We've got a run of wafer tools coming that hold the wafer electrostatically, and I want our own supply for the chuck. It has to drive the two electrodes equal and opposite, to at least 1.8 kV in either polarity, with up to 0.5 mA of leakage. The feedthroughs are only good for 3 kV, so it must never get there. Two coax cables with MHV plugs (14.5 mm sleeves) are all that reaches the chamber. Over those it must also tell the tool whether a wafer is there and held, and let it go without sticking. Operators need grip and release by hand, with status at a glance. The tool's interlock must kill the high voltage even if the software hangs.

Units always go in pairs, side by side in one 2U, 19-inch rack position: 450 mm opening, fixing slots 76.2 mm apart. Keep each under 300 mm deep over everything except plugs, and under 2.5 kg. Mains is 100 to 240 V on a C13 cord. The tool uses a 15-way D plug, the PC a 9-way D on RS-232, the service handset a six-way modular plug, and there's a 4 mm ground plug. People shove plugs: allow 50 N on the mains, 40 N on data, 25 N on high voltage. Room air reaches 30 °C, the case mustn't pass 50 °C, and nothing may blow air about. Earth pin to any bare metal, 0.1 ohm at most.

We'll build 200 a year. Aim for $900 a unit in parts and labour, and $15,000 of tooling altogether. We assemble, wind coils and test here, with a small mill, lathe and saw. Outside we can get castings, mouldings, sheet metal, extrusions, printed parts, machining, boards, coatings and the usual catalogue stuff.

**Design reasoning**

**What a pair in one rack position asks**

Two units share 482.6 mm of rack face, so each gets 241.3 mm. I give the case 213 mm and one ear 28.3 mm. Two cases and the thick roots of their ears take 2 × (213 + 11) = 448 mm, which passes the 450 mm opening. Height is 88 mm.

At the 2.5 kg limit each ear carries 24.5 N, with the centre of mass about 127 mm behind the rack face. That is a couple of 24.5 × 127.5 / 76.2 = 41 N at the rack slots. Where the ear thins to 3 mm, 8.6 mm from the slot, half its height sees 41 × 8.6 / 66 mm³ = 5 MPa. The joint between the cases works harder: 24.5 N × 126 mm over screw rows 28 mm apart is 110 N, shared by two M4 screws.

**Extruded walls instead of a folded box**

A folded aluminium box needs the least tooling. But 2 mm sheet holds fewer than three M4 threads, so every ear and twin screw needs an insert, and the board needs separate guides. A die-cast shell has all the features, but its die threatens the $15,000.

I use two walls and four rails, extruded in 6063. A wall is 3 mm thick, 6 mm at the ribs where M4 threads go, and carries the cover ledges and a board slot. One rail section serves all four corners between the walls, with a groove for the panel and an open port for the end screws. The ear is the third section. Extrusion dies are the cheap kind of tooling, and sawing, milling and drilling do the rest.

Covers and panels are 2 mm 5052, laser-cut and painted. Steel covers of that thickness would add 198 cm³ × 5.2 g/cm³ = 1.0 kg and break the mass limit. The panels sit in the rail grooves, pressed against the lips by foam tape. The lip overlaps the panel by only 1.3 mm, so only the ground socket is fixed to the rear panel, and the other sockets are held by the boards.

**Two tiers of ports**

One board with every port in a row would be simplest. The flanges and bodies are 39 mm (15-way), 31 mm (9-way), 16 mm (modular) and 47 mm (mains), and two insulated jack mounts take 37 mm each. That makes 207 mm, the whole inner width, with no gaps.

So the ports go on two boards, 50 mm apart on brass spacers. Mains and high voltage share a 206.4 × 246.1 × 2 mm board low in the case. The data ports sit on a smaller control board above it, over the rear only. (Heights in the drawing count from the top cover, so the high-voltage board has the larger z.) Mains pins, transformers and data ports are soldered straight in, so no loose wire carries mains.

**Making 2 kV of either sign**

Bought reversible modules would probably take most of the $900. High-voltage changeover relays would wear, because polarity swaps from wafer to wafer. I give each output one positive and one negative generator in series, so there are four small transformers on catalogue E 25/13/7 cores.

The output limit is 2.3 kV. In a single winding slot the first and last turns could touch with all of that across their enamel. Five sections bring it to 2300 / 5 = 460 V each. No catalogue former gives these sections and pin places together, so the bobbin is moulded in glass-filled PBT, the only moulding tool I spend on. Each transformer is potted in a bought 30 × 30 × 22 mm cup.

On the board the two secondary pins stand 9.9 mm apart. A 14 mm slot between them stretches the surface path between their 2 mm shoulders from 7.9 to about 15 mm. The jacks are 55 mm apart, and each high-voltage pad lies 16 mm from its screen pad, centre to centre. A polycarbonate sheet lines the bottom cover.

**Sensing through the same cables**

A signal of several megahertz goes out on one cable, crosses the wafer and returns on the other. Its return runs in the cable screens, so the jack shells must not touch the case. Each jack sits in a phenolic mount, and a short lead takes its shell to board ground. The mounts are milled, because 400 a year don't justify a second mould.

**Stopping and operating it**

The drive rocker, the tool's interlock loop and a relay coil lie in series. Opening either switch drops the relay without software. The second rocker tips to grip or release and springs back to the middle. Six lamps show the state. A display would cost more and tell the operator little else.

**Where the plug forces go**

The high-voltage board slides in the wall slots, which don't stop it front to back. Four aluminium blocks do, each screwed to a wall and to the board. If one block took the full 50 N, its 14 mm lever would pry at 50 × 14 / 5 = 140 N, against roughly 800 N of clamping from an M3 screw.

A 40 N push on the modular jack, the data port farthest off the spacers' centre, puts about 19 N on each of the two nearest spacers. Over their full 50 mm that is about 60 MPa in the brass; the flex of the boards has to be tried. Holes of 3.7 mm for the M3 block screws let the board shift until every port stands free in its window.

**Earth**

Anodising and paint insulate, so I don't rely on touching parts. The mains earth has its own nut on a stud in the right wall. Leads from the ground socket, the board and the front panel share the next nut. Covers, rails, the left wall and the ear bond through their screws. Paint and anodising must be masked or cut away at those seats and threads, and under every earth terminal.

**Order of assembly**

1. Pin, wind, core and pot the transformers. Fill the boards, join them with the spacers, and put the blocks on finger-tight.
2. Fit the earth stud to the right wall, then join the walls with the rear rails and panel.
3. Slide the boards in from the front until the ports pass the rear panel. Screw the blocks to the walls, then tighten them on the board.
4. Plug in and fit the front panel with its rails, and put the earth leads on the stud through the open top.
5. Fit the covers and ear, then calibrate and test.

**Check against the brief**

- Pair in one 2U position: met. Each is 241.3 mm wide with its ear and 88 mm high, slots 76.2 mm apart.
- Depth under 300 mm: met, 265 mm from jack tips to a tipped rocker.
- Mass under 2.5 kg: estimated at 2.2 kg, to be weighed on the first unit.
- 1.8 kV at 0.5 mA, never 3 kV: to be tested. It is laid out for 2 kV at 1 mA with a 2.3 kV limit. Before release the circuit must show what holds that limit when the voltage feedback fails.
- Wafer sensing and release: to be tested on each chuck type. The step from "present" to "held" may be very small, so thresholds are set per chuck.
- Interlock without software: to be tested, with the time the output takes to fall. The loop's conductors are drawn, but the relay isn't in the model yet and must be added before release.
- Hand control and status: met, two rockers and six lamps.
- Mains 100 to 240 V: to be tested; the circuit is laid out for up to 260 V, but the inlet itself is rated 250 V.
- Case under 50 °C, no blown air: there is no fan or vent. 13 W over 0.17 m² at 8 W/m²K gives a 10 K rise, so about 40 °C with free air above and below. Between closely stacked units it runs hotter. Of the 13 W, 2 × 2 kV × 1 mA = 4 W goes out to the chuck, and 9 W stays. With both covers blocked 0.06 m² is left, and 9 / (0.06 × 8) = 19 K makes 49 °C, too near the limit to call met. That has to be tested at full output; if the case passes 50 °C, rack space must stay free above and below the pair, which costs rack height.
- Plugs and cords: met, standard sockets throughout.
- Plug forces: to be tested with some margin, at 60, 50 and 30 N, for the flex of the boards.
- Earth under 0.1 ohm: to be tested, above all through the cover and rail screws.
- $900 and $15,000 at 200 a year: not costed. Extruded sections, laser-cut sheet, milled mounts and a single mould serve it. Parts, labour, the mould and the three extrusion dies have to be priced before release.

There are three weak spots, and the buyer has yet to say whether the last two will do. The covers have no interlock, so the user must unplug first. They are screwed shut, and each is to have a warning printed on its paint, to unplug and wait until the stored charge has drained. How long that takes has to be worked out from the boards' circuit, and the print must give the figure. Taking the boards out means parting the pair, removing the ear and the front panel, and retesting the earth bond. And one unit can't hang from its single ear without its twin. But units always go in pairs, and the screws between them go in from inside, so the pair must leave the rack before it can be parted. It goes back only as a pair, with a spare in place of a faulty unit, and the print on the covers must say this too.

The model below has no print on the covers, no waiting time and no rack spacing yet. The print, with the time, must be there before release, and the heat test with blocked covers must be done, with a figure for the rack spacing if it fails.

design.py (build123d, millimetres) builds the pieces and their assembly, and ends with product, the parts list, where each made piece names the folder of its shop programs. Its other words: bodies: what moves as one, the first standing still; joins: how the copies of a body hold; joints: a tree, each at 0 in the pose drawn; after: joints that move first; holds_by: the pair that keeps a setting, or hand, or load; stops: copies that meet at the end of a range; cables: drawn only; order: each copy with the way it comes from, and how far; show: about six seconds of the product at work; along: threaded on before the wire is fixed; yearly: how many are made in a year; spec: the ratings, loads, sizes and flows of such a product; harnesses: wires and cables with their ends, holds and runs, cut to length. Part 1 of 2:

FILE: design.py
"""Bipolar electrostatic chuck power supply, half rack, 2U."""
from math import cos, radians, tan

from build123d import *


# Case
WIDTH, DEPTH, HEIGHT = 213, 255, 88
WALL, SHEET, RECESS, PLAY = 3, 2, 2, 0.3
INNER = WIDTH - 2 * WALL
PANEL_BACK = RECESS + SHEET
RAIL_FACE, RAIL_LIP, RAIL_WEB = 7.5, 3, 1.4
RAIL_DEEP, RAIL_HIGH, PORT_Y, PORT_Z, PORT_SLIT = 11.5, 9.5, 8.2, 6, 1.4  # screw port
PAD, PAD_ROOM, PAD_Z = (200, 1.5, 5), 1, 5  # foam tape in each groove presses the panel against the rail's lip
LEDGE_WIDE, LEDGE_THICK, CUT_BACK = 11, 4.5, 12  # cover ledges, cut back for the rails
RIB_HIGH, RIB_WIDE, RIB_Z, SLOT_RIB = 3, 10, 14, 2  # ribs for the ear's screws and the board slot
COVER_SIZE = (INNER - 2 * PLAY, DEPTH - 2 * (RAIL_FACE + PLAY))
PANEL_SIZE = (INNER - 2 * PLAY, HEIGHT - 2 * (RAIL_WEB + PLAY))
COVER_X, COVER_Y = 97, 76.5
M3_CLEAR, M3_CORE, M3_SINK, M3_THREAD = 3.4, 2.5, 6.1, 8
M4_CLEAR, M4_CORE, M4_SINK = 4.5, 3.3, 9.2
RAIL_SCREWS = [(y * (DEPTH / 2 - PORT_Y), z * (HEIGHT / 2 - PORT_Z)) for y in (-1, 1) for z in (-1, 1)]
EARTH_Y, BOND_STUD, BOND_LONG = 70, (85, 0), 8  # earth studs in the right wall and behind the front panel
NUT, WASHER, SOCKET_THREAD = 3.2, 0.5, 6
TONGUE, BARREL, BARREL_LONG, BARREL_END = 0.8, 3.2, 5, 10  # DIN 46234 ring terminals; the barrel ends BARREL_END beyond the stud
LUG, LUG_BEND, LUG_EYE, LUG_WIDE = 0.6, 10, 6, 4  # a solder lug's tag stands up clear of its nut
M3_SUNK, M4_SUNK = 0.25, 0.1  # countersunk heads under their faces
FILM, FILM_SIZE = 0.5, (183, 225)

# Rack ear: IEC 60297 (EIA-310) 2U face, slots for M6; two units side by side make 19 inches, and pass an opening of 450
EAR_WIDE, EAR_THICK, EAR_STEP, EAR_ROOT, EAR_LEG, EAR_LEG_THICK = 28.3, 3, 11, 6.5, 33, 3.5
RACK_PITCH, RACK_X, RACK_SLOT = 76.2, 19.6, (10.3, 6.6)
EAR_SCREW = 22  # behind the front; either wall takes the ear
TWIN_HOLES = [(y, z) for y in (-85, 85) for z in (-RIB_Z, RIB_Z)]  # M4 x 12 from inside, clear in the right wall, tapped in the twin's left

# Boards
PCB, HV_PCB, SPACER, BOARD_HOLE = 1.6, 2, 50, 3.2
CONTROL_Z = 18
HV_Z = CONTROL_Z + SPACER
BOARD_REAR = PANEL_BACK + 0.6
HV_OUTLINE = (-INNER / 2 + PLAY, BOARD_REAR, INNER / 2 - PLAY, DEPTH - PANEL_BACK - PLAY)
CONTROL_OUTLINE = (-68, BOARD_REAR, 58, 100)
PANEL_OUTLINE = (-60, -28, 60, 16)
STUD, STUD_FOOT, STUD_THREAD, STUDS = 12, 0.8, 5, [(x, y) for x in (-55, 0, 55) for y in (-11, 11)]
SETTING_HOLE = 3.7  # the panel board shifts on its studs, and the HV board on its blocks, until all stands free in the panels' windows
BLOCK, BLOCK_SCREW, BLOCK_Y = (20, 10, 15), 14, (25, 223)  # four blocks join the HV board to the walls' ribs
BLOCK_X, BLOCK_DROP = INNER / 2 - RIB_HIGH, HV_Z - HEIGHT / 2 - RIB_Z

# Rear panel: (x, z) of each port
MIDLINE, JACK_OFFSET, JACK_Z, RING = -36.5, 27.5, 60, 20.4
JACKS = [(MIDLINE + side * JACK_OFFSET, JACK_Z) for side in (-1, 1)]
JACK_THREAD, JACK_HOLE, JACK_FLAT, JACK_FLANGE, JACK_TAIL = 9.5, 9.7, 4.1, 12.7, 20  # MHV bulkhead jack, 3/8-32 with a flat
MOUNT_WIDE, MOUNT_LOW, MOUNT_WALL, MOUNT_DEEP, MOUNT_GAP, MOUNT_PITCH, MOUNT_SCREW = 37, 12, 5, 12, 21, 29, 6
MOUNT_BOSS, MOUNT_SEAT, MOUNT_LEAD = RING - 2 * PLAY, 16, 0.6  # the seat takes a plug's sleeve of 14.5 down to the flange
D_Z, D_WINDOW, D_HIGH, D_PITCH, D_ROWS, D_PIN_Y = CONTROL_Z + 6.3, 10.6, 12.5, 2.77, 2.84, BOARD_REAR + 9.12
D_X, D_POSTS, D_SHELL = {15: -43.4, 9: 4.6}, {15: 33.3, 9: 25}, {15: 24.6, 9: 16.3}  # IEC 60807 DA-15 and DE-9 sockets
MODULAR, MODULAR_WINDOW, MODULAR_BODY, MODULAR_PEG_Y = (44.5, 27.8), (17, 16.8), (16, 15.5), 8.5
MODULAR_PEG, MODULAR_PIN = 3.25, 0.8  # holes in the board
MODULAR_PEGS, MODULAR_PINS = [(-5.08, 0), (5.08, 0)], [((k - 2.5) * 1.27, 8.89 - 2.54 * (k % 2)) for k in range(6)]
INLET, INLET_WINDOW, INLET_PITCH, INLET_PIN_Y = (62, 55.4), (31, 23), 14, 31
GROUND, GROUND_HOLE = (78.7, 34), 6.4

# Front panel: rockers and lamps about their middle, seen from the front with y upward
CONTROLS, ROCKER_PITCH, ROCKER_WINDOW, LAMP_WINDOW = (-2.5, 27), 70, (10.2, 16), (2.6, 5.6)
ROCKERS = [(side * ROCKER_PITCH / 2, 0) for side in (-1, 1)]
LAMP_X, LAMP_Y = 9.6, 3.5
LAMPS = [(x + LAMP_X * i, LAMP_Y * j) for x, _ in ROCKERS for i, j in ((-1, 1), (-1, -1), (1, 1))]
ROCKER_TIP, ROCKER_PIVOT, ROCKER_BODY, ROCKER_PINS, LAMP_PINS = 10, STUD + 1, 9, 4.7, 2.54

# HV transformers on E 25/13/7 cores, one for each polarity of each output
COIL_OFFSETS, COIL_Y = (15.5, 46.5), 186
COILS = [(MIDLINE + side * offset, COIL_Y) for side in (-1, 1) for offset in COIL_OFFSETS]
CORE_WIDE, CORE_LONG, CORE_LEG, CORE_WINDOW, CORE_GAP = 25, 12.55, 7.2, 17.9, 0.25
BORE, TUBE, FLANGE, FLANGE_THICK, BARRIER, WOUND, DRAFT = 7.7, 9.8, 17, 1.1, 2, 15, 0.5
PRIMARY_WIDE, SECTION_WIDE, SECTIONS, WIRE_SLOT, LEAD_GROOVE = 1.6, 0.7, 5, 1.2, 0.8
SECTION_PITCH = SECTION_WIDE + FLANGE_THICK
SECONDARY_LONG = SECTIONS * SECTION_PITCH - FLANGE_THICK
BARRIER_Y = (SECONDARY_LONG + BARRIER) / 2
PRIMARY_Y = BARRIER_Y + (BARRIER + PRIMARY_WIDE) / 2
BOBBIN_END = PRIMARY_Y + PRIMARY_WIDE / 2 + FLANGE_THICK
COIL_PIN, PIN_SEAT, PIN_DEEP, PIN_RAIL, PIN_PITCH, HV_PIN_X = 0.8, 0.75, 2.5, 3, 5.08, 11.4
# Each primary has two pins on the rail at its own end; each end of the secondary has a pin on the barrier beside it
COIL_PINS = [(-k * PIN_PITCH, side * 2 * PIN_PITCH) for side in (-1, 1) for k in (2, 1)] + [(HV_PIN_X, side * BARRIER_Y) for side in (-1, 1)]
COIL_PADS = [(y, -x) for x, y in COIL_PINS]  # on the board the coil's axis lies along x, its HV pins to the rear
CUP, CUP_HIGH, CUP_WALL, CUP_PLAY = 30, 22, 1, 0.2
CUP_RIM, CUP_REACH = CUP_HIGH - CUP_WALL - FLANGE / 2, CUP / 2 - CUP_WALL - CUP_PLAY
COIL_Z = HV_Z - CUP_RIM

# Holes and creepage slots of the boards, in the product's x and y
SPACERS = [(x, y) for x in (MIDLINE, 31) for y in (28, 92)]
BLOCK_SCREWS = [(side * (BLOCK_X - BLOCK_SCREW), y) for side in (-1, 1) for y in BLOCK_Y]
MOUNT_SCREWS = [(x + side * MOUNT_PITCH / 2, PANEL_BACK + MOUNT_SCREW) for x, _ in JACKS for side in (-1, 1)]
INLET_LUG, INLET_LUG_Y, INLET_ROW = 19.5, 14, 2
INLET_SCREWS = [(INLET[0] + side * INLET_LUG, INLET_LUG_Y) for side in (-1, 1)]
INLET_PINS = [(INLET[0] + side * INLET_PITCH / 2, INLET_PIN_Y) for side in (1, -1)]
SLOT_WIDE, SHORT_SLOT, LONG_SLOT, FILTER_Y, COUPLER = 2, 14, 36, 136, (36, 47)
CREEP_SLOTS = [*[((x, y - HV_PIN_X), SHORT_SLOT, 90) for x, y in COILS], *[((x, FILTER_Y), LONG_SLOT, 90) for x, _ in COILS],
               *[((MIDLINE + side * COUPLER[0], COUPLER[1]), SHORT_SLOT, 0) for side in (-1, 1)]]
HV_PADS = [(x, 33.5) for x, _ in JACKS]
SCREEN_PADS = [(MIDLINE + side * 13, 26) for side in (-1, 1)]
EARTH_PAD = (94, 11)

# Ribbons: a short one between two headers that face each other, and a long one, tied down in a straight lane between output B and the mains
# Their nets from pin 1 on; the interlock's conductors have only ground beside them
HV_CABLE = "GND LOOP GND +12V DRIVE A_PWM A_POL B_PWM B_POL ZERO TUNE A_AMPS B_AMPS A_VOLTS B_VOLTS SENSE MOTION MIDDLE REF GND"
PANEL_CABLE = "SWITCHED GND FEED DRIVE KEY_GRIP KEY_RELEASE LAMP_FAULT LAMP_GRIPPED LAMP_SENSED LAMP_REMOTE"
RIBBON, LANE = 1, 43
HV_HEADER, CONTROL_HEADER, PANEL_HEADER = (MIDLINE, 81), (46, 93), (LANE - CONTROLS[0], -21)
TIES, TIE_SPAN = [(LANE, 132), (LANE, 196)], 17
TIE_HOLES = [(x + side * TIE_SPAN / 2, y) for x, y in TIES for side in (-1, 1)]

# Earth leads: the long ones are tied to mounts between the right wall's ribs, clear of the mains parts and the boards' way in
TIE_FOOT, TIE_BRIDGE, TIE_TUNNEL, TIE_MOUNT_Y = (12.7, 12.7, 1), (3.5, 6.4, 3.2), (3.2, 1.3), (36, 115, 200)
FRONT_LOOP = [(72, 236, 48), (82, 222, 34)]  # the front panel's lead keeps its slack in the free corner beside the panel board
EARTH_WIRE, PAD_WIRE, EARTH_LEAD = "1 mm2 green-yellow", "0.5 mm2 green-yellow", 2.6  # the thinner one suits the HV board's wire pads
EARTH_TAB, INLET_DEEP = (0.8, 4.8, 6.4), 24  # IEC 61210 quick-connect tab behind the inlet

LOW = (Align.CENTER, Align.CENTER, Align.MIN)
HIGH = (Align.CENTER, Align.CENTER, Align.MAX)


def block(x0, y0, x1, y1, mode=Mode.ADD):
    """A rectangle from corner to corner, in the open sketch."""
    with Locations(((x0 + x1) / 2, (y0 + y1) / 2)):
        Rectangle(abs(x1 - x0), abs(y1 - y0), mode=mode)


# ---- Case ----

def wall_section():
    """x inward from the outer face, y along the height from its middle."""
    with BuildSketch() as section:
        block(0, -HEIGHT / 2, WALL, HEIGHT / 2)
        with Locations((WALL + LEDGE_WIDE / 2, 0)), GridLocations(0, HEIGHT - 2 * SHEET - LEDGE_THICK, 1, 2):
            Rectangle(LEDGE_WIDE, LEDGE_THICK)
        with Locations((WALL + RIB_HIGH / 2, 0)), GridLocations(0, 2 * RIB_Z, 1, 2):
            Rectangle(RIB_HIGH, RIB_WIDE)
        with Locations((WALL + RIB_HIGH / 2, HV_Z + HV_PCB / 2 - HEIGHT / 2)), GridLocations(0, HV_PCB + 2 * PLAY + SLOT_RIB, 1, 2):
            Rectangle(RIB_HIGH, SLOT_RIB)
        fillet(section.vertices().filter_by(lambda v: v.X > WALL + 1), 0.4)
    return section.sketch


def make_wall(front, twin_hole):
    """front: the way along y toward the front panel."""
    with BuildPart() as wall:
        with BuildSketch(Plane.XZ):
            add(wall_section())
        extrude(amount=DEPTH / 2, both=True)
        with Locations((WALL + LEDGE_WIDE, 0, 0)), GridLocations(0, DEPTH, 1, 2):
            Box(2 * LEDGE_WIDE, 2 * CUT_BACK, HEIGHT, mode=Mode.SUBTRACT)
        with Locations(*[Location((0, y, z), (0, -90, 0)) for y, z in RAIL_SCREWS]):
            CounterSinkHole(M3_CLEAR / 2, M3_SINK / 2, WALL, 90)
        with Locations((WIDTH / 2 - COVER_X, 0, 0)), GridLocations(0, 2 * COVER_Y, 1, 2):
            Cylinder(3 / 2, HEIGHT, mode=Mode.SUBTRACT)
        with Locations(*[Location((0, front * (DEPTH / 2 - EAR_SCREW), z), (0, -90, 0)) for z in (-RIB_Z, RIB_Z)]):
            Hole(4 / 2, WALL + RIB_HIGH)
        with Locations(*[Location((0, y, z), (0, -90, 0)) for y, z in TWIN_HOLES]):
            Hole(twin_hole / 2, WALL + RIB_HIGH)
        with Locations(*[Location((0, front * (y - DEPTH / 2), RIB_Z), (0, -90, 0)) for y in BLOCK_Y]):
            CounterSinkHole(M3_CLEAR / 2, M3_SINK / 2, WALL + RIB_HIGH, 90)
    return wall.part


def make_left_wall():
    return make_wall(1, 4)


def make_right_wall():
    with BuildPart() as wall:
        add(make_wall(-1, M4_CLEAR))
        with Locations(Location((0, DEPTH / 2 - EARTH_Y, -RIB_Z), (0, -90, 0))):
            CounterSinkHole(M4_CLEAR / 2, M4_SINK / 2, WALL + RIB_HIGH, 90)
    return wall.part


def rail_section():
    """x inward from the end of the case, y inward from the cover's face."""
    with BuildSketch() as section:
        Rectangle(RAIL_FACE, RAIL_LIP, align=Align.MIN)
        block(PANEL_BACK, SHEET + 0.2, RAIL_DEEP, RAIL_HIGH)
        block(RECESS, RAIL_WEB, PANEL_BACK + PAD_ROOM, RAIL_HIGH, Mode.SUBTRACT)
        fillet(section.vertices().group_by(Axis.Y)[-1], 2)
        with Locations((PORT_Y, PORT_Z)):
            Circle(M3_CORE / 2, mode=Mode.SUBTRACT)
            Rectangle(PORT_SLIT, RAIL_HIGH, align=(Align.CENTER, Align.MIN), mode=Mode.SUBTRACT)
    return section.sketch


def make_rail():
    with BuildPart() as rail:
        with BuildSketch(Plane.YZ):
            add(rail_section())
        extrude(amount=INNER / 2, both=True)
        with Locations(*[Location((side * INNER / 2, PORT_Y, PORT_Z), (0, side * 90, 0)) for side in (-1, 1)]):
            Hole(3 / 2, M3_THREAD)
    return rail.part


def make_board_block():
    """x inward from the wall's rib; the HV board lies on z = 0."""
    with BuildPart() as part:
        Box(*BLOCK, align=(Align.MIN, Align.CENTER, Align.MAX))
        with Locations((BLOCK_SCREW, 0, 0), Location((0, 0, -BLOCK_DROP), (0, -90, 0))):
            Hole(3 / 2, M3_THREAD)
            Hole(M3_CORE / 2, M3_THREAD + 2)
    return part.part


def make_cover():
    with BuildPart() as cover:
        Box(*COVER_SIZE, SHEET, align=LOW)
        with Locations((0, 0, SHEET)), GridLocations(2 * COVER_X, 2 * COVER_Y, 2, 2):
            CounterSinkHole(M3_CLEAR / 2, M3_SINK / 2, SHEET, 90)
    return cover.part


def make_rear_panel():
    with BuildPart() as panel:
        with BuildSketch():
            with Locations((0, HEIGHT / 2)):
                Rectangle(*PANEL_SIZE)
            with Locations(*JACKS):
                Circle(RING / 2, mode=Mode.SUBTRACT)
            for ways, x in D_X.items():
                with Locations((x, D_Z)):
                    Rectangle(D_POSTS[ways] + 7.4, D_WINDOW, mode=Mode.SUBTRACT)
            for place, size in (MODULAR, MODULAR_WINDOW), (INLET, INLET_WINDOW):
                with Locations(place):
                    Rectangle(*size, mode=Mode.SUBTRACT)
            with Locations(GROUND):
                Circle(GROUND_HOLE / 2, mode=Mode.SUBTRACT)
        extrude(amount=SHEET)
    return panel.part


def make_front_panel():
    with BuildPart() as panel:
        with BuildSketch():
            with Locations((-CONTROLS[0], CONTROLS[1] - HEIGHT / 2)):
                Rectangle(*PANEL_SIZE)
            for places, size in (ROCKERS, ROCKER_WINDOW), (LAMPS, LAMP_WINDOW):
                with Locations(*places):
                    Rectangle(*size, mode=Mode.SUBTRACT)
        extrude(amount=SHEET)
    return panel.part


def ear_section():
    with BuildSketch() as section:
        block(0, 0, -EAR_WIDE, -EAR_THICK)
        block(0, 0, -EAR_STEP, -EAR_ROOT)
        block(0, 0, -EAR_LEG_THICK, -EAR_LEG)
        fillet(section.vertices(), 0.5)
    return section.sketch


def make_rack_ear():
    with BuildPart() as ear:
        extrude(ear_section(), HEIGHT / 2, both=True)
        with BuildSketch(Plane.XZ), Locations((-RACK_X, 0)), GridLocations(0, RACK_PITCH, 1, 2):
            SlotOverall(*RACK_SLOT)
        extrude(amount=EAR_ROOT, mode=Mode.SUBTRACT)
        with Locations(*[Location((-EAR_LEG_THICK, -EAR_SCREW, z), (0, -90, 0)) for z in (-RIB_Z, RIB_Z)]):
            CounterSinkHole(M4_CLEAR / 2, M4_SINK / 2, EAR_LEG_THICK, 90)
    return ear.part


def make_insulating_sheet():
    with BuildPart() as sheet:
        with BuildSketch():
            RectangleRounded(*FILM_SIZE, 5)
        extrude(amount=FILM)
    return sheet.part


def make_jack_mount():
    """Stands on the HV board, and its boss fills the panel's hole round the jack. Like all the rear ports: z outward from the panel's back."""
    with BuildPart() as mount:
        with BuildSketch():
            block(-MOUNT_WIDE / 2, -MOUNT_LOW, MOUNT_WIDE / 2, HV_Z - JACK_Z)
        extrude(amount=-MOUNT_DEEP)
        with Locations((0, 0, -MOUNT_WALL)):
            Box(MOUNT_GAP, MOUNT_WIDE, MOUNT_DEEP, align=HIGH, mode=Mode.SUBTRACT)
        Cylinder(MOUNT_BOSS / 2, SHEET, align=LOW)
        chamfer(mount.edges().sort_by(Axis.Z)[-1], MOUNT_LEAD)
        Cylinder(MOUNT_SEAT / 2, SHEET, align=LOW, mode=Mode.SUBTRACT)
        with BuildSketch():
            Circle(JACK_HOLE / 2)
            block(-JACK_HOLE, JACK_FLAT, JACK_HOLE, JACK_HOLE, Mode.SUBTRACT)
        extrude(amount=-MOUNT_WALL, mode=Mode.SUBTRACT)
        with Locations(Location((0, HV_Z - JACK_Z, -MOUNT_SCREW), (-90, 0, 0))), GridLocations(MOUNT_PITCH, 0, 2, 1):
            Hole(3 / 2, M3_THREAD)
            Hole(M3_CORE / 2, M3_THREAD + 2)
    return mount.part


# ---- Boards, bare ----

def d_pins(ways):
    """Solder tails of a D socket, about the middle of its two rows."""
    return [((k - (ways - 1) / 2) * D_PITCH / 2, D_ROWS / 2 * (-1) ** k) for k in range(ways)]


def moved(points, *origins):
    return [(x + u, y + v) for u, v in origins for x, y in points]


def make_board(outline, thick, holes, slots=(), plane=Plane.XY):
    with BuildPart() as board:
        with BuildSketch(plane) as sketch:
            block(*outline)
            fillet(sketch.vertices(), 2)
            for d, places in holes:
                with Locations(*places):
                    Circle(d / 2, mode=Mode.SUBTRACT)
            for place, long, turn in slots:
                with Locations(place):
                    SlotOverall(long, SLOT_WIDE, rotation=turn, mode=Mode.SUBTRACT)
        extrude(amount=thick, dir=(0, 0, 1))
    return board.part


def make_hv_board():
    holes = [(BOARD_HOLE, SPACERS + MOUNT_SCREWS + INLET_SCREWS + TIE_HOLES), (SETTING_HOLE, BLOCK_SCREWS), (1.8, INLET_PINS), (COIL_PIN + 0.2, moved(COIL_PADS, *COILS))]
    return make_board(HV_OUTLINE, HV_PCB, holes, CREEP_SLOTS, Plane.XY.rotated((180, 0, 0)))


def make_control_board():
    pegs = (MODULAR[0], MODULAR_PEG_Y)
    holes = [(BOARD_HOLE, SPACERS), (MODULAR_PEG, moved(MODULAR_PEGS, pegs)), (MODULAR_PIN, moved(MODULAR_PINS, pegs))]
    for ways, x in D_X.items():
        holes += [(1, moved(d_pins(ways), (x, D_PIN_Y))), (BOARD_HOLE, [(x + side * D_POSTS[ways] / 2, D_PIN_Y) for side in (-1, 1)])]
    return make_board(CONTROL_OUTLINE, PCB, holes)


def make_panel_board():
    holes = [(SETTING_HOLE, STUDS), (1.3, moved([(0, k * ROCKER_PINS) for k in (-1, 0, 1)], *ROCKERS)),
             (0.9, moved([(0, k * LAMP_PINS / 2) for k in (-1, 1)], *LAMPS))]
    return make_board(PANEL_OUTLINE, PCB, holes)


# ---- HV transformer: coil axis along y, pins toward +z ----

def make_bobbin():
    """Stands on its flanges in the cup, centred by its rails and their noses. All is drafted from the tube's top, where the mould parts."""
    parting = Plane.XY.offset(TUBE / 2)
    with BuildSketch(parting) as flanges:
        for pitch, count, thick in (SECTION_PITCH, SECTIONS - 1, FLANGE_THICK), (2 * BARRIER_Y, 2, BARRIER), (2 * BOBBIN_END - FLANGE_THICK, 2, FLANGE_THICK):
            with GridLocations(0, pitch, 1, count):
                Rectangle(FLANGE, thick)
    with BuildSketch(parting) as rails:
        for side in (-1, 1):
            block(0, side * (BARRIER_Y - BARRIER / 2), HV_PIN_X + PIN_RAIL / 2, side * (BARRIER_Y + BARRIER / 2))
            block(-CUP_REACH, side * (BOBBIN_END - FLANGE_THICK / 2), CUP_REACH, side * (2 * PIN_PITCH + PIN_RAIL / 2))
        with GridLocations(CORE_WIDE, 2 * CUP_REACH - PIN_RAIL, 2, 2):
            Rectangle(WIRE_SLOT, PIN_RAIL)
    with BuildPart() as bobbin:
        with BuildSketch(parting):
            Rectangle(TUBE, 2 * BOBBIN_END - FLANGE_THICK)
        extrude(amount=-TUBE, taper=DRAFT)
        extrude(flanges.sketch, -(FLANGE + TUBE) / 2, taper=DRAFT)
        extrude(flanges.sketch + rails.sketch, (FLANGE - TUBE) / 2, taper=DRAFT)
        # The secondary crosses from section to section in a slot, whose ends take its leads up the barriers, clear of the turns
        with BuildSketch(parting):
            Rectangle(WIRE_SLOT, SECONDARY_LONG + 2 * LEAD_GROOVE)
        extrude(amount=FLANGE, taper=-DRAFT, mode=Mode.SUBTRACT)
        with Locations((-1.5 * PIN_PITCH, 0, WOUND / 2)), GridLocations(0, 4 * PIN_PITCH, 1, 2):  # the primaries' leads
            Box(WIRE_SLOT, 2 * PIN_RAIL, FLANGE, align=LOW, mode=Mode.SUBTRACT)
        with BuildSketch(Plane.XZ.offset(BOBBIN_END)):
            Rectangle(BORE, BORE)
        extrude(amount=-2 * BOBBIN_END, taper=-DRAFT, mode=Mode.SUBTRACT)
        with Locations(parting), Locations(*COIL_PINS):
            Cylinder(PIN_SEAT / 2, FLANGE, align=LOW, mode=Mode.SUBTRACT)
    return bobbin.part


def make_primary(wide=PRIMARY_WIDE):
    with BuildPart() as winding:
        with BuildSketch(Plane.XZ):
            RectangleRounded(WOUND, WOUND, (WOUND - TUBE) / 2)
            Rectangle(TUBE, TUBE, mode=Mode.SUBTRACT)
        extrude(amount=wide / 2, both=True)
    return winding.part


def make_secondary():
    section = make_primary(SECTION_WIDE)
    with BuildPart() as winding:
        with GridLocations(0, SECTION_PITCH, 1, SECTIONS):
            add(section)
        with Locations((0, 0, TUBE / 2)):
            Box(WIRE_SLOT, SECONDARY_LONG - SECTION_WIDE, (WOUND - TUBE) / 2, align=LOW)
    return winding.part


def make_core():
    with BuildPart() as core:
        with BuildSketch():
            block(-CORE_WIDE / 2, 0, CORE_WIDE / 2, CORE_LONG)
            Rectangle(CORE_WINDOW, CORE_WINDOW, mode=Mode.SUBTRACT)
            block(-CORE_LEG / 2, CORE_GAP / 2, CORE_LEG / 2, CORE_LONG)
        extrude(amount=CORE_LEG / 2, both=True)
    return core.part


def make_coil_pin():
    # its knurl, 0.95 over the crests, bites into the bobbin and is drawn plain
    with BuildPart() as pin:
        with Locations((0, 0, -PIN_DEEP)):
            Cylinder(COIL_PIN / 2, 10, align=LOW)
        Cylinder(1, CUP_RIM - FLANGE / 2, align=LOW)  # its shoulder stops it in the bobbin, takes the wire, and seats on the pad
    return pin.part


def make_cup():
    with BuildPart() as cup:
        with Locations((0, 0, CUP_RIM)):
            Box(CUP, CUP, CUP_HIGH, align=HIGH)
        offset(amount=-CUP_WALL, openings=cup.faces().sort_by(Axis.Z)[-1])
    return cup.part


def make_potting():
    # the resin that soaks into the windings and the core's joints is left out
    bobbin, core, pin = make_bobbin(), make_core(), make_coil_pin()
    with BuildPart() as potting:
        with Locations((0, 0, CUP_RIM - CUP_WALL)):
            Box(CUP - 2 * CUP_WALL, CUP - 2 * CUP_WALL, CUP_HIGH - 2 * CUP_WALL, align=HIGH)
        with BuildSketch(Plane.XZ):
            RectangleRounded(WOUND, WOUND, (WOUND - TUBE) / 2)
        extrude(amount=BOBBIN_END - FLANGE_THICK / 2, both=True, mode=Mode.SUBTRACT)
        with GridLocations(0, CORE_WINDOW - FLANGE_THICK, 1, 2):
            Box(CORE_WINDOW, FLANGE_THICK, TUBE, mode=Mode.SUBTRACT)
        add(bobbin, mode=Mode.SUBTRACT)
        with PolarLocations(0, 2):
            add(core, mode=Mode.SUBTRACT)
        with Locations((0, 0, FLANGE / 2)), Locations(*COIL_PINS):
            add(pin, mode=Mode.SUBTRACT)
    return potting.part


# ---- Bought parts ----

def make_jack():
    """MHV bayonet jack: barrel 9.6, bore 8.4, two studs."""
    with BuildPart() as jack:
        Cylinder(JACK_FLANGE / 2, 0.7, align=LOW)
        Cylinder(11.4 / 2, 1.2, align=LOW)
        Cylinder(9.6 / 2, 12, align=LOW)
        with BuildSketch():
            Circle(JACK_THREAD / 2)
            block(-JACK_HOLE, JACK_FLAT - 0.1, JACK_HOLE, JACK_HOLE, Mode.SUBTRACT)
        extrude(amount=-10)
        with Locations((0, 0, 7.8)):
            Cylinder(1, 11, rotation=(90, 0, 0))
        with Locations((0, 0, 1.2)):
            Cylinder(8.4 / 2, 11, align=LOW, mode=Mode.SUBTRACT)
        Hole(6.4 / 2)
    return jack.part


def make_jack_insulator():
    with BuildPart() as insulator:
        with BuildSketch(Plane.XZ):
            Polygon((1, -16), (3.2, -16), (3.2, 1.2), (3.6, 1.2), (3.6, 10.8), (2.4, 10.8), (2.4, 3), (1, 3), align=None)
        revolve(axis=Axis.Z)
    return insulator.part


def make_jack_contact():
    with BuildPart() as contact:
        with Locations((0, 0, 7)):
            Cylinder(1, 7 + JACK_TAIL, align=HIGH)
            Hole(0.65, 4)
        with Locations((0, 0, -JACK_TAIL)):
            Hole(0.6, 3)  # solder cup
    return contact.part


def make_hexagon(flats, high, bore):
    with BuildPart() as nut:
        with BuildSketch():
            RegularPolygon(flats / 2, 6, major_radius=False)
            Circle(bore / 2, mode=Mode.SUBTRACT)
        extrude(amount=high)
    return nut.part


def make_jack_lug():
    """The screen's lead is hooked through the eye in its raised tag."""
    with BuildPart() as lug:
        with BuildSketch():
            Circle(JACK_HOLE / 2 + 2)
            block(0, -LUG_WIDE / 2, LUG_BEND, LUG_WIDE / 2)
            Circle(JACK_HOLE / 2, mode=Mode.SUBTRACT)
        extrude(amount=LUG)
        with BuildSketch(Plane.YZ.offset(LUG_BEND)):
            block(-LUG_WIDE / 2, 0, LUG_WIDE / 2, LUG_EYE)
            with Locations((0, LUG_EYE)):
                Circle(LUG_WIDE / 2)
                Circle(0.9, mode=Mode.SUBTRACT)
        extrude(amount=LUG / 2, both=True)
    return lug.part


def make_ring_terminal(stud):
    """As crimped; its lead leaves along x."""
    with BuildPart() as terminal:
        with BuildSketch():
            Circle(stud / 2 + 2)
            block(0, -BARREL / 2, stud / 2 + BARREL_END, BARREL / 2)
            Circle((stud + PLAY) / 2, mode=Mode.SUBTRACT)
        extrude(amount=TONGUE)
        with BuildSketch(Plane.YZ.offset(stud / 2 + BARREL_END)), Locations((0, BARREL / 2)):
            RectangleRounded(BARREL, BARREL, 1.4)
            Circle(0.7, mode=Mode.SUBTRACT)
        extrude(amount=-BARREL_LONG)
    return terminal.part


def d_outline(ways, inset=0):
    with BuildSketch() as outline:
        Trapezoid(D_SHELL[ways] + 0.8, 7.9, 80, rotation=180)
        fillet(outline.vertices(), 2.4)
        if inset:
            offset(amount=-inset)
    return outline.sketch


def make_d_shell(ways):
    with BuildPart() as shell:
        with BuildSketch():
            RectangleRounded(D_POSTS[ways] + 5.9, D_HIGH, 1)
        extrude(amount=PANEL_BACK - BOARD_REAR)
        extrude(d_outline(ways), 6)
        extrude(d_outline(ways, 0.4), 7, both=True, mode=Mode.SUBTRACT)
        with GridLocations(D_POSTS[ways], 0, 2, 1):
            Hole(3.1 / 2)
    return shell.part


def make_d_insert(ways):
    with BuildPart() as insert:
        with Locations((0, 0, PANEL_BACK - BOARD_REAR)):
            Box(D_POSTS[ways] + 5.9, 2 * (D_Z - CONTROL_Z), 12.4, align=HIGH)
        extrude(d_outline(ways, 0.4), 6.2, both=True)
        with Locations((0, 0, 6.2)), Locations(*d_pins(ways)):
            Hole(0.7, 5)
        with GridLocations(D_POSTS[ways], 0, 2, 1):
            Hole(2.84 / 2, 7)
        with BuildSketch(Plane.XZ.offset(D_Z - CONTROL_Z)), Locations((0, PANEL_BACK - D_PIN_Y)):
            with Locations(*[(x, -y) for x, y in d_pins(ways)]):
                Circle(0.35)
            with GridLocations(D_POSTS[ways], 0, 2, 1):
                Circle(1.5)
        extrude(amount=3)
    return insert.part


def make_d_post():
    """4-40 UNC, inside and outside."""
    with BuildPart() as post:
        with BuildSketch():
            RegularPolygon(4.75 / 2, 6, major_radius=False, rotation=30)
        extrude(amount=5.6)
        Cone(4.75 / 2 + 5.5, 4.75 / 2 - 0.1, 5.6, align=LOW, mode=Mode.INTERSECT)
        Cylinder(2.84 / 2, 5, align=HIGH)
        with Locations((0, 0, 5.6)):
            Hole(2.84 / 2, 4.5)
    return post.part


def make_modular_jack():
    """IEC 60603-7 pattern, six positions: mouth 9.9 x 6.9, with the latch's notch toward the board; its foot stops behind the panel."""
    low, (wide, deep) = MODULAR[1] - CONTROL_Z, MODULAR_BODY
    with BuildPart() as jack:
        with BuildSketch():
            block(-wide / 2, -low, wide / 2, wide / 2)
        extrude(amount=-deep)
        Box(wide, wide, SHEET - 0.2, align=LOW)
        Box(13.6, 14.4, 5.4, align=LOW)
        with BuildSketch(Plane.XY.offset(5.4)):
            block(-4.95, -2.5, 4.95, 4.4)
            block(-3.5, 0, 3.5, 5.8)
            block(-3.1, -4.3, 3.1, 0)
            block(-2, -6, 2, 0)
        extrude(amount=-13, mode=Mode.SUBTRACT)
        with BuildSketch(Plane.XZ.offset(low)), Locations((0, PANEL_BACK - MODULAR_PEG_Y)):
            with Locations(*MODULAR_PEGS):
                Circle(1.55)
            with Locations(*[(x, -y) for x, y in MODULAR_PINS]):
                Circle(0.25)
        extrude(amount=3)
    return jack.part


def make_inlet_pin(earth):
    """A live pin with its tail into the board, or the longer earth pin with a tab for its lead."""
    with BuildPart() as pin:
        with Locations((0, 0, SHEET - (2 if earth else 5))):
            Box(2, 4, INLET_DEEP - 2 if earth else 25, align=HIGH)
        chamfer(pin.edges().group_by(Axis.Z)[-1].filter_by(Axis.X), 1)
        if earth:
            with Locations((0, 0, SHEET - INLET_DEEP)):
                Box(*EARTH_TAB, align=HIGH)
        else:
            with Locations((0, 0, PANEL_BACK - INLET_PIN_Y)):
                Cylinder(0.75, HV_Z - INLET[1] + 1.5, rotation=(-90, 0, 0), align=LOW)
    return pin.part


def make_inlet():
    """IEC 60320 C14: mouth 24.5 x 16.5, 17 deep."""
    with BuildPart() as inlet:
        with BuildSketch(Plane.XY.offset(SHEET)):
            RectangleRounded(INLET_WINDOW[0] - 2 * PLAY, INLET_WINDOW[1] - 2 * PLAY, 2)
        extrude(amount=-INLET_DEEP)
        with Locations(Location((0, HV_Z - INLET[1], PANEL_BACK - INLET_LUG_Y), (-90, 0, 0))):
            Box(2 * INLET_LUG + 8, 10, 9, align=HIGH)
            with GridLocations(2 * INLET_LUG, 0, 2, 1):
                Hole(3 / 2, M3_THREAD)
        with BuildSketch(Plane.XY.offset(SHEET)) as mouth:
            Rectangle(24.5, 16.5)
            chamfer(mouth.vertices().group_by(Axis.Y)[0], 5)
            fillet(mouth.vertices(), 2)
        extrude(amount=-17, mode=Mode.SUBTRACT)
        with Locations((-INLET_PITCH / 2, INLET_ROW), (0, -INLET_ROW), (INLET_PITCH / 2, INLET_ROW)):
            Box(2, 4, 60, mode=Mode.SUBTRACT)
    return inlet.part


def make_ground_socket():
    """For a 4 mm banana plug."""
    with BuildPart() as socket:
        with BuildSketch():
            RegularPolygon(9.5 / 2, 6, major_radius=False)
        extrude(amount=2)
        Cone(9.5 / 2 + 3.4, 9.5 / 2 - 0.1, 2, align=LOW, mode=Mode.INTERSECT)
        Cylinder(SOCKET_THREAD / 2, 13, align=HIGH)
        with Locations((0, 0, 2)):
            CounterSinkHole(4 / 2, 6.4 / 2, 15, 70)
    return socket.part


def make_switch():
    with BuildPart() as switch:
        Box(9, 14, ROCKER_BODY, align=LOW)
        with BuildSketch(Plane.YZ), Locations((0, ROCKER_PIVOT)):
            Circle(1.5)
            block(-1.5, 0, 1.5, ROCKER_BODY - ROCKER_PIVOT)
            Circle(0.8, mode=Mode.SUBTRACT)
        extrude(amount=2, both=True)
        with GridLocations(0, ROCKER_PINS, 1, 3):
            Cylinder(0.5, 3, align=HIGH)
    return switch.part


def make_rocker():
    heel = (ROCKER_PIVOT - ROCKER_BODY) / cos(radians(ROCKER_TIP))
    rise = 8 * tan(radians(ROCKER_TIP))
    with BuildPart() as rocker:
        with BuildSketch(Plane.YZ):
            Polygon((0, -heel), (8, rise - heel), (8, 2.6 + rise), (0, 2.6), (-8, 2.6 + rise), (-8, rise - heel), align=None)
            Circle(ROCKER_WINDOW[1] / 2 - PLAY, mode=Mode.INTERSECT)
        extrude(amount=ROCKER_WINDOW[0] / 2 - PLAY, both=True)
        with Locations((0, 0, 1.7)):
            Box(4.2, 5, 7, align=HIGH, mode=Mode.SUBTRACT)
        Cylinder(0.75, 5, rotation=(0, 90, 0))
    return rocker.part


def make_lamp():
    with BuildPart() as lamp:
        with Locations((0, 0, STUD + SHEET)):
            Box(2, 5, 7, align=HIGH)
        with Locations((0, 0, -3)), GridLocations(0, LAMP_PINS, 1, 2):
            Cylinder(0.3, STUD, align=LOW)
    return lamp.part


def make_weld_stud():
    with BuildPart() as stud:
        Cylinder(6.5 / 2, STUD_FOOT, align=LOW)
        Cylinder(5 / 2, STUD, align=LOW)
        with Locations((0, 0, STUD)):
            Hole(3 / 2, STUD_THREAD)
            Hole(M3_CORE / 2, STUD_THREAD + 2)
    return stud.part


def make_earth_stud():
    with BuildPart() as stud:
        Cylinder(5.5 / 2, STUD_FOOT, align=LOW)
        Cylinder(4 / 2, BOND_LONG, align=LOW)
    return stud.part


def make_screw(d, long, head, high, sunk, cross=True):
    """Countersunk or pan head, with a cross recess or a hexagon socket."""
    top = 0 if sunk else high
    with BuildPart() as screw:
        Cylinder(d / 2, long, align=HIGH)
        if sunk:
            Cone(d / 2, head / 2, high, align=HIGH)
        else:
            Cylinder(head / 2, high, align=LOW)
            fillet(screw.edges().sort_by(Axis.Z)[-1], high / 2)
        with BuildSketch(Plane.XY.offset(top)):
            if cross:
                Rectangle(d, 0.7)
                Rectangle(0.7, d)
            else:
                RegularPolygon(1.25, 6, major_radius=False)
        extrude(amount=-1.1, mode=Mode.SUBTRACT)
    return screw.part


def make_washer(bore, outside):
    # waves and teeth are drawn flat
    with BuildPart() as washer:
        Cylinder(outside / 2, WASHER, align=LOW)
        Hole(bore / 2)
    return washer.part


def make_groove_pad():
    with BuildPart() as pad:
        Box(*PAD, align=(Align.CENTER, Align.MAX, Align.CENTER))
    return pad.part


def make_tie_mount():
    """Self-adhesive foot, with a bridge along y that a tie of 2.5 passes under."""
    with BuildPart() as mount:
        Box(*TIE_FOOT, align=LOW)
        fillet(mount.edges().filter_by(Axis.Z), 1)
        Box(*TIE_BRIDGE, align=LOW)
        with Locations((0, 0, TIE_FOOT[2])):
            Box(TIE_FOOT[0], *TIE_TUNNEL, align=LOW, mode=Mode.SUBTRACT)
    return mount.part


# ---- Places ----
MIDDLE = Pos(0, DEPTH / 2, HEIGHT / 2)
REAR = Pos(0, PANEL_BACK, 0) * Rot(90, 0, 0)
FRONT = Pos(CONTROLS[0], DEPTH - PANEL_BACK, CONTROLS[1]) * Rot(-90, 0, 0)
KEYS = FRONT * Pos(0, 0, -STUD)
FLIP = Rot(180, 0, 0)
EARTH = Pos(INNER / 2 - RIB_HIGH, EARTH_Y, HEIGHT / 2 - RIB_Z) * Rot(0, -90, 0)
BOND = FRONT * Pos(*BOND_STUD) * FLIP
# The wall's stud has three nuts: one holds it, one the inlet's earth alone, one the leads to rear panel, HV board and front panel
NUT_SEATS = [*[EARTH * Pos(0, 0, k * (WASHER + NUT) + rings * TONGUE) for k, rings in enumerate((0, 1, 4))], BOND * Pos(0, 0, STUD_FOOT + TONGUE)]
# (nut, tongues under it, turn): the barrels fan out, each toward its lead
EARTH_LUGS = [NUT_SEATS[nut] * Pos(0, 0, -under * TONGUE) * Rot(0, 0, turn) for nut, under, turn in ((1, 1, -50), (2, 3, -120), (2, 2, -20), (2, 1, 60), (3, 1, 110))]
TIE_MOUNTS = [Pos(INNER / 2, y, HEIGHT / 2) * Rot(0, -90, 0) for y in TIE_MOUNT_Y]
JACK_PLACES = [REAR * Pos(*place) for place in JACKS]
JACK_LUGS = [place * Pos(0, 0, -MOUNT_WALL) * FLIP * Rot(0, 0, 90) for place in JACK_PLACES]
SOCKET_LUG = REAR * Pos(*GROUND) * FLIP * Rot(0, 0, 50)
D_PLACES = {ways: REAR * Pos(x, D_Z) for ways, x in D_X.items()}
COIL_PLACES = [Pos(x, y, COIL_Z) * Rot(0, 0, -90) for x, y in COILS]
HALF_TURNS = (Rot(0, 0, 0), Rot(0, 0, 180))
RAIL_PLACES = [MIDDLE * end * Rot(0, side, 0) * Pos(0, -DEPTH / 2, -HEIGHT / 2) for end in HALF_TURNS for side in (0, 180)]
BLOCK_PLACES = [Pos(0, y, HV_Z) * side * Pos(-BLOCK_X, 0, 0) for side in HALF_TURNS for y in BLOCK_Y]

if __name__ == "__main__":
    rail, cover, mount, board_block = make_rail(), make_cover(), make_jack_mount(), make_board_block()
    pad, tie_mount, block_screw = make_groove_pad(), make_tie_mount(), make_screw(3, 12, 5.6, 1.3, True)
    jack, insulator, contact, jack_nut, jack_lug = make_jack(), make_jack_insulator(), make_jack_contact(), make_hexagon(12.7, 2.4, JACK_THREAD), make_jack_lug()
    bobbin, primary, secondary, core, coil_pin, cup, potting = make_bobbin(), make_primary(), make_secondary(), make_core(), make_coil_pin(), make_cup(), make_potting()
    sunk_screw, pan_screw, ear_screw = make_screw(3, 8, 5.6, 1.3, True), make_screw(3, 8, 5.6, 2.4, False), make_screw(4, 10, 9, 2.5, True, False)
    cover_screw, panel_screw, board_washer, jack_washer = make_screw(3, 6, 5.6, 1.3, True), make_screw(3, 6, 5.6, 2.4, False), make_washer(3.2, 7), make_washer(JACK_HOLE, JACK_FLANGE)
    spacer, stud, post, live_pin = make_hexagon(5.5, SPACER, 3), make_weld_stud(), make_d_post(), make_inlet_pin(False)
    switch, rocker, lamp, washer, nut, lug = make_switch(), make_rocker(), make_lamp(), make_washer(4.3, 9), make_hexagon(7, NUT, 4), make_ring_terminal(4)
    assembly = Compound(children=[
        MIDDLE * Pos(-WIDTH / 2, 0, 0) * make_left_wall(),  # Left wall-1
        MIDDLE * Pos(WIDTH / 2, 0, 0) * Rot(0, 0, 180) * make_right_wall(),  # Right wall-1
        *[place * rail for place in RAIL_PLACES],  # Rail
        *[place * Pos(0, PANEL_BACK + PAD_ROOM, PAD_Z) * pad for place in RAIL_PLACES],  # Groove pad
        *[MIDDLE * side * Pos(M3_SUNK - WIDTH / 2, y, z) * Rot(0, -90, 0) * sunk_screw for side in HALF_TURNS for y, z in RAIL_SCREWS],  # Case screw
        *[MIDDLE * Rot(0, side, 0) * Pos(0, 0, HEIGHT / 2 - SHEET) * cover for side in (0, 180)],  # Cover
        *[MIDDLE * Rot(0, side, 0) * Pos(x, y, HEIGHT / 2 - M3_SUNK) * cover_screw for side in (0, 180) for x in (-COVER_X, COVER_X) for y in (-COVER_Y, COVER_Y)],  # Cover screw
        Pos(0, DEPTH / 2, HEIGHT - SHEET - FILM) * make_insulating_sheet(),  # Insulating sheet-1
        Pos(-WIDTH / 2, DEPTH, HEIGHT / 2) * make_rack_ear(),  # Rack ear-1
        *[Pos(M4_SUNK - WIDTH / 2 - EAR_LEG_THICK, DEPTH - EAR_SCREW, HEIGHT / 2 + z) * Rot(0, -90, 0) * ear_screw for z in (-RIB_Z, RIB_Z)],  # Ear screw
        REAR * make_rear_panel(),  # Rear panel-1
        REAR * Pos(*GROUND, SHEET) * make_ground_socket(),  # Ground socket-1
        SOCKET_LUG * make_ring_terminal(SOCKET_THREAD),  # Socket lug-1
        REAR * Pos(*GROUND, -TONGUE) * FLIP * make_washer(GROUND_HOLE, 12),  # Socket washer-1
        REAR * Pos(*GROUND, -TONGUE - WASHER) * FLIP * make_hexagon(10, NUT, SOCKET_THREAD),  # Socket nut-1

        EARTH * Pos(0, 0, M4_SUNK - WALL - RIB_HIGH) * FLIP * make_screw(4, 25, 9, 2.5, True, False),  # Earth screw-1
        *[place * washer for place in NUT_SEATS],  # Spring washer
        *[place * Pos(0, 0, WASHER) * nut for place in NUT_SEATS],  # Earth nut
        *[place * lug for place in EARTH_LUGS],  # Earth lug
        *[place * tie_mount for place in TIE_MOUNTS],  # Tie mount
        Pos(0, 0, HV_Z + HV_PCB) * FLIP * make_hv_board(),  # HV board-1
        *[place * mount for place in JACK_PLACES],  # Jack mount
        *[place * jack for place in JACK_PLACES],  # HV jack
        *[place * insulator for place in JACK_PLACES],  # Jack insulator
        *[place * contact for place in JACK_PLACES],  # Jack contact
        *[place * jack_lug for place in JACK_LUGS],  # Jack lug
        *[place * Pos(0, 0, -MOUNT_WALL - LUG) * FLIP * jack_washer for place in JACK_PLACES],  # Jack washer
        *[place * Pos(0, 0, -MOUNT_WALL - LUG - WASHER) * FLIP * jack_nut for place in JACK_PLACES],  # Jack nut
        REAR * Pos(*INLET) * make_inlet(),  # Mains inlet-1
        *[REAR * Pos(x, INLET[1] + INLET_ROW) * live_pin for x, _ in INLET_PINS],  # Inlet live pin
        REAR * Pos(INLET[0], INLET[1] - INLET_ROW) * make_inlet_pin(True),  # Inlet earth pin-1
        *[Pos(x, y, HV_Z + HV_PCB) * pan_screw for x, y in MOUNT_SCREWS + INLET_SCREWS + SPACERS],  # Board screw
        *[place * bobbin for place in COIL_PLACES],  # Bobbin
        *[place * Pos(x, y, FLANGE / 2) * coil_pin for place in COIL_PLACES for x, y in COIL_PINS],  # Coil pin
        *[place * Pos(0, y, 0) * primary for place in COIL_PLACES for y in (-PRIMARY_Y, PRIMARY_Y)],  # Primary winding
        *[place * secondary for place in COIL_PLACES],  # Secondary winding
        *[place * half * core for place in COIL_PLACES for half in HALF_TURNS],  # Ferrite core
        *[place * cup for place in COIL_PLACES],  # Potting cup
        *[place * potting for place in COIL_PLACES],  # Potting
        *[Pos(x, y, CONTROL_Z) * spacer for x, y in SPACERS],  # Spacer
        Pos(0, 0, CONTROL_Z - PCB) * make_control_board(),  # Control board-1
        *[Pos(x, y, CONTROL_Z - PCB) * FLIP * pan_screw for x, y in SPACERS],  # Board screw
        *[place * board_block for place in BLOCK_PLACES],  # Board block
        *[place * Pos(M3_SUNK - WALL - RIB_HIGH, 0, -BLOCK_DROP) * Rot(0, -90, 0) * block_screw for place in BLOCK_PLACES],  # Block screw
        *[Pos(x, y, HV_Z + HV_PCB) * board_washer for x, y in BLOCK_SCREWS],  # Block washer
        *[Pos(x, y, HV_Z + HV_PCB + WASHER) * pan_screw for x, y in BLOCK_SCREWS],  # Board screw
        D_PLACES[15] * make_d_shell(15),  # Control port shell-1
        D_PLACES[15] * make_d_insert(15),  # Control port-1
        D_PLACES[9] * make_d_shell(9),  # Serial port shell-1
        D_PLACES[9] * make_d_insert(9),  # Serial port-1
        *[place * Pos(side * D_POSTS[ways] / 2, 0) * post for ways, place in D_PLACES.items() for side in (-1, 1)],  # Port post
        REAR * Pos(*MODULAR) * make_modular_jack(),  # Modular jack-1
        FRONT * make_front_panel(),  # Front panel-1
        *[FRONT * Pos(*place) * FLIP * stud for place in STUDS],  # Weld stud
        BOND * make_earth_stud(),  # Earth stud-1
        KEYS * Pos(0, 0, -PCB) * make_panel_board(),  # Panel board-1
        *[KEYS * Pos(*place, -PCB) * FLIP * board_washer for place in STUDS],  # Panel washer
        *[KEYS * Pos(*place, -PCB - WASHER) * FLIP * panel_screw for place in STUDS],  # Panel screw
        KEYS * Pos(*ROCKERS[0]) * switch,  # Drive switch-1
        KEYS * Pos(*ROCKERS[0], ROCKER_PIVOT) * Rot(ROCKER_TIP, 0, 0) * rocker,  # Drive rocker-1
        KEYS * Pos(*ROCKERS[1]) * switch,  # Grip switch-1
        KEYS * Pos(*ROCKERS[1], ROCKER_PIVOT) * rocker,  # Grip rocker-1
        KEYS * Pos(*LAMPS[1]) * lamp,  # Power lamp-1
        KEYS * Pos(*LAMPS[2]) * lamp,  # Fault lamp-1
        *[KEYS * Pos(*LAMPS[k]) * lamp for k in (0, 3, 4, 5)],  # Status lamp
    ])


def copies(name, first, last):
    return [f"{name}-{k}" for k in range(first, last + 1)]


def made(folder, material, finish):
    return {"folder": folder, "material": material, "finish": finish}


def bought(name, finish, material, **more):
    return {"bought": name, "finish": finish, "material": material, **more}


def thread(male, d, pitch, start, end, x=0):
    return {"male": male, "d": d, "pitch": pitch, "from": [x, 0, start], "to": [x, 0, end]}


def put(names, way=None, travel=20):
    names = [names] if isinstance(names, str) else names
    return {"put": names, "from": way, "travel": travel} if way else {"put": names}


LEFT, RIGHT, BACK, AHEAD, DOWN, UP = [-1, 0, 0], [1, 0, 0], [0, -1, 0], [0, 1, 0], [0, 0, -1], [0, 0, 1]
EXTRUDED, FLAT, INSULATING = "aluminium 6063-T6", "aluminium 5052-H32", "phenolic laminate"
ANODISED, PALE, NICKEL, BLACK = "#a3a39d anodised aluminium", "#c0c3b7 paint", "nickel", "black plastic"
MHV, C14 = "MHV bulkhead jack 5 kV", "IEC 60320 C14 mains inlet for boards, 250 V 10 A"
DA15, DE9 = "D-sub DA-15 socket, right angle", "D-sub DE-9 socket, right angle"
LATCHING, MOMENTARY = "rocker switch on-on 28 V 5 A", "rocker switch (on)-off-(on) 28 V 5 A"


def transformer_steps(k):
    return {"group": f"transformer {k}", "steps": [
        put(f"Bobbin-{k}"), put(copies("Coil pin", 6 * k - 5, 6 * k), UP),
        {"put": [f"Secondary winding-{k}"], "in_place": "wound"}, {"put": copies("Primary winding", 2 * k - 1, 2 * k), "in_place": "wound"},
        put(f"Ferrite core-{2 * k - 1}", RIGHT), put(f"Ferrite core-{2 * k}", LEFT), put(f"Potting cup-{k}", DOWN, 30),
        {"put": [f"Potting-{k}"], "in_place": "poured"}]}


def transformer_joins(k):
    pins, cores = copies("Coil pin", 6 * k - 5, 6 * k), copies("Ferrite core", 2 * k - 1, 2 * k)
    windings = [f"Secondary winding-{k}", *copies("Primary winding", 2 * k - 1, 2 * k)]
    # the windings' ends are soldered to the pins, and their glue is the potting resin
    return [*[[pin, f"Bobbin-{k}", "press"] for pin in pins], *[[pin, "HV board-1", "solder"] for pin in pins],
            *[[winding, f"Bobbin-{k}", "glue"] for winding in windings], [*cores, "glue"], [f"Potting cup-{k}", "HV board-1", "glue"],
            *[[f"Potting-{k}", other, "glue"] for other in (f"Bobbin-{k}", f"Potting cup-{k}", *cores)]]


def jack_steps(k):
    return {"group": f"output {k}", "steps": [
        put(f"Jack mount-{k}"), put([f"HV jack-{k}", f"Jack insulator-{k}", f"Jack contact-{k}"], BACK, 30),
        put(f"Jack lug-{k}", AHEAD), put(f"Jack washer-{k}", AHEAD), put(f"Jack nut-{k}", AHEAD)]}


def rail_steps(k, way):
    return {"group": f"rail {k}", "steps": [put(f"Rail-{k}"), put(f"Groove pad-{k}", way)]}


def earth_steps(k, way, *lugs):
    return [put(part, way) for part in (*[f"Earth lug-{lug}" for lug in lugs], f"Spring washer-{k}", f"Earth nut-{k}")]


def at(place):
    return list(place.position)


def ring(lug, place, stud, size):
    """A ring terminal, crimped on its lead at the bench; it goes on its stud at its own step."""
    return {"on": stud, "drawn": lug, "by": f"ring M{size}", "at": at(place * Pos(size / 2 + BARREL_END, 0, BARREL / 2)),
            "out": list(place.x_axis.direction), "row": list(place.z_axis.direction), "after": lug}


def earth_ring(k, stud="Earth screw-1"):
    return ring(f"Earth lug-{k}", EARTH_LUGS[k - 1], stud, 4)


def wall_tie(k):
    return {"tie": f"Tie mount-{k}", "at": at(TIE_MOUNTS[k - 1] * Pos(0, 0, TIE_BRIDGE[2] + EARTH_LEAD / 2)), "along": AHEAD, "after": "Earth nut-3"}


def plug(board, ref, way):
    """On a box header; the ribbon leaves it that way."""
    return {"board": board, "ref": ref, "exit": way}


def ribbon(cable, start, end, amps):
    """Pin to pin between keyed IDC plugs, the red stripe at pin 1; signals and lamps take 10 mA at most."""
    nets = cable.split()
    return {"kind": f"ribbon {len(nets)}-way AWG28 1.27 pitch", "from": start, "to": end,
            "cores": [[net, str(pin), str(pin), "grey" if pin > 1 else "red", amps.get(net, 0.01)] for pin, net in enumerate(nets, 1)]}


def output_harnesses(k, name):
    """Jack and pads stand on one board, so nothing pulls on these leads. The screen's is the only earth of the jack's shell."""
    # UL 3239 lead; its joints are domed, then the cup is covered with heat-shrink sleeve and the pad with varnish
    cup = {"on": f"Jack contact-{k}", "by": "solder", "at": at(JACK_PLACES[k - 1] * Pos(0, 0, -JACK_TAIL)), "out": AHEAD}
    tag = {"on": f"Jack lug-{k}", "by": "solder", "at": at(JACK_LUGS[k - 1] * Pos(LUG_BEND, 0, LUG_EYE + LUG_WIDE / 2)), "out": AHEAD}
    return [
        {"name": f"Output {name}", "after": "Board screw-1",
         "ends": {"pad": {"board": "HV board-1", "ref": f"J{2 * k + 2}"}, "jack": cup},
         "runs": [["pad", 13, "jack"]], "wires": [[f"{name}_OUT", "pad.1", "jack.1", "0.5 mm2 red silicone 6000 V", 0.001]]},
        {"name": f"Screen {name}", "after": "Board screw-1",
         "ends": {"pad": {"board": "HV board-1", "ref": f"J{2 * k + 3}"}, "lug": tag},
         "runs": [["pad", 30, "lug"]], "wires": [["GND", "pad.1", "lug.1", PAD_WIRE, 0.02]]}]


LAMP_COPIES = ["Power lamp-1", "Fault lamp-1", *copies("Status lamp", 1, 4)]

product = {
    "name": "Electrostatic chuck power supply",
    "yearly": 200,
    "pieces": {
        "Left wall": made("left_wall", EXTRUDED, ANODISED),
        "Right wall": made("right_wall", EXTRUDED, ANODISED),
        "Rail": made("rail", EXTRUDED, ANODISED),
        "Rack ear": made("rack_ear", EXTRUDED, ANODISED),
        "Board block": made("board_block", "aluminium 6061-T6", "aluminium"),
        "Cover": made("cover", FLAT, "#979791 paint"),
        "Rear panel": made("rear_panel", FLAT, PALE),
        "Front panel": made("front_panel", FLAT, PALE),
        "Insulating sheet": made("insulating_sheet", "PC V0", "clear"),
        "Jack mount": made("jack_mount", INSULATING, BLACK),
        "HV board": made("hv_board", "FR4", "green plastic"),
        "Control board": made("control_board", "FR4", "green plastic"),
        "Panel board": made("panel_board", "FR4", "green plastic"),
        "Bobbin": made("bobbin", "PBT-GF30 V0", BLACK),
        "Primary winding": made("primary_winding", "copper winding", "copper"),
        "Secondary winding": made("secondary_winding", "copper winding", "copper"),
        "Potting": made("potting", "cast epoxy", "#7a4a1e plastic"),
        "Ferrite core": bought("ferrite core E 25/13/7, MnZn, gapped", "dark grey plastic", "ferrite MnZn", grams=8),
        "Coil pin": bought("tinned terminal pin 0.8 x 10, knurled, with shoulder", NICKEL, "phosphor bronze"),
        "Potting cup": bought("potting box 30 x 30 x 22", BLACK, "PBT-GF30 V0"),
        "HV jack": bought(MHV, NICKEL, "brass", threads=[thread(True, JACK_THREAD, 0.794, 0, -10)]),
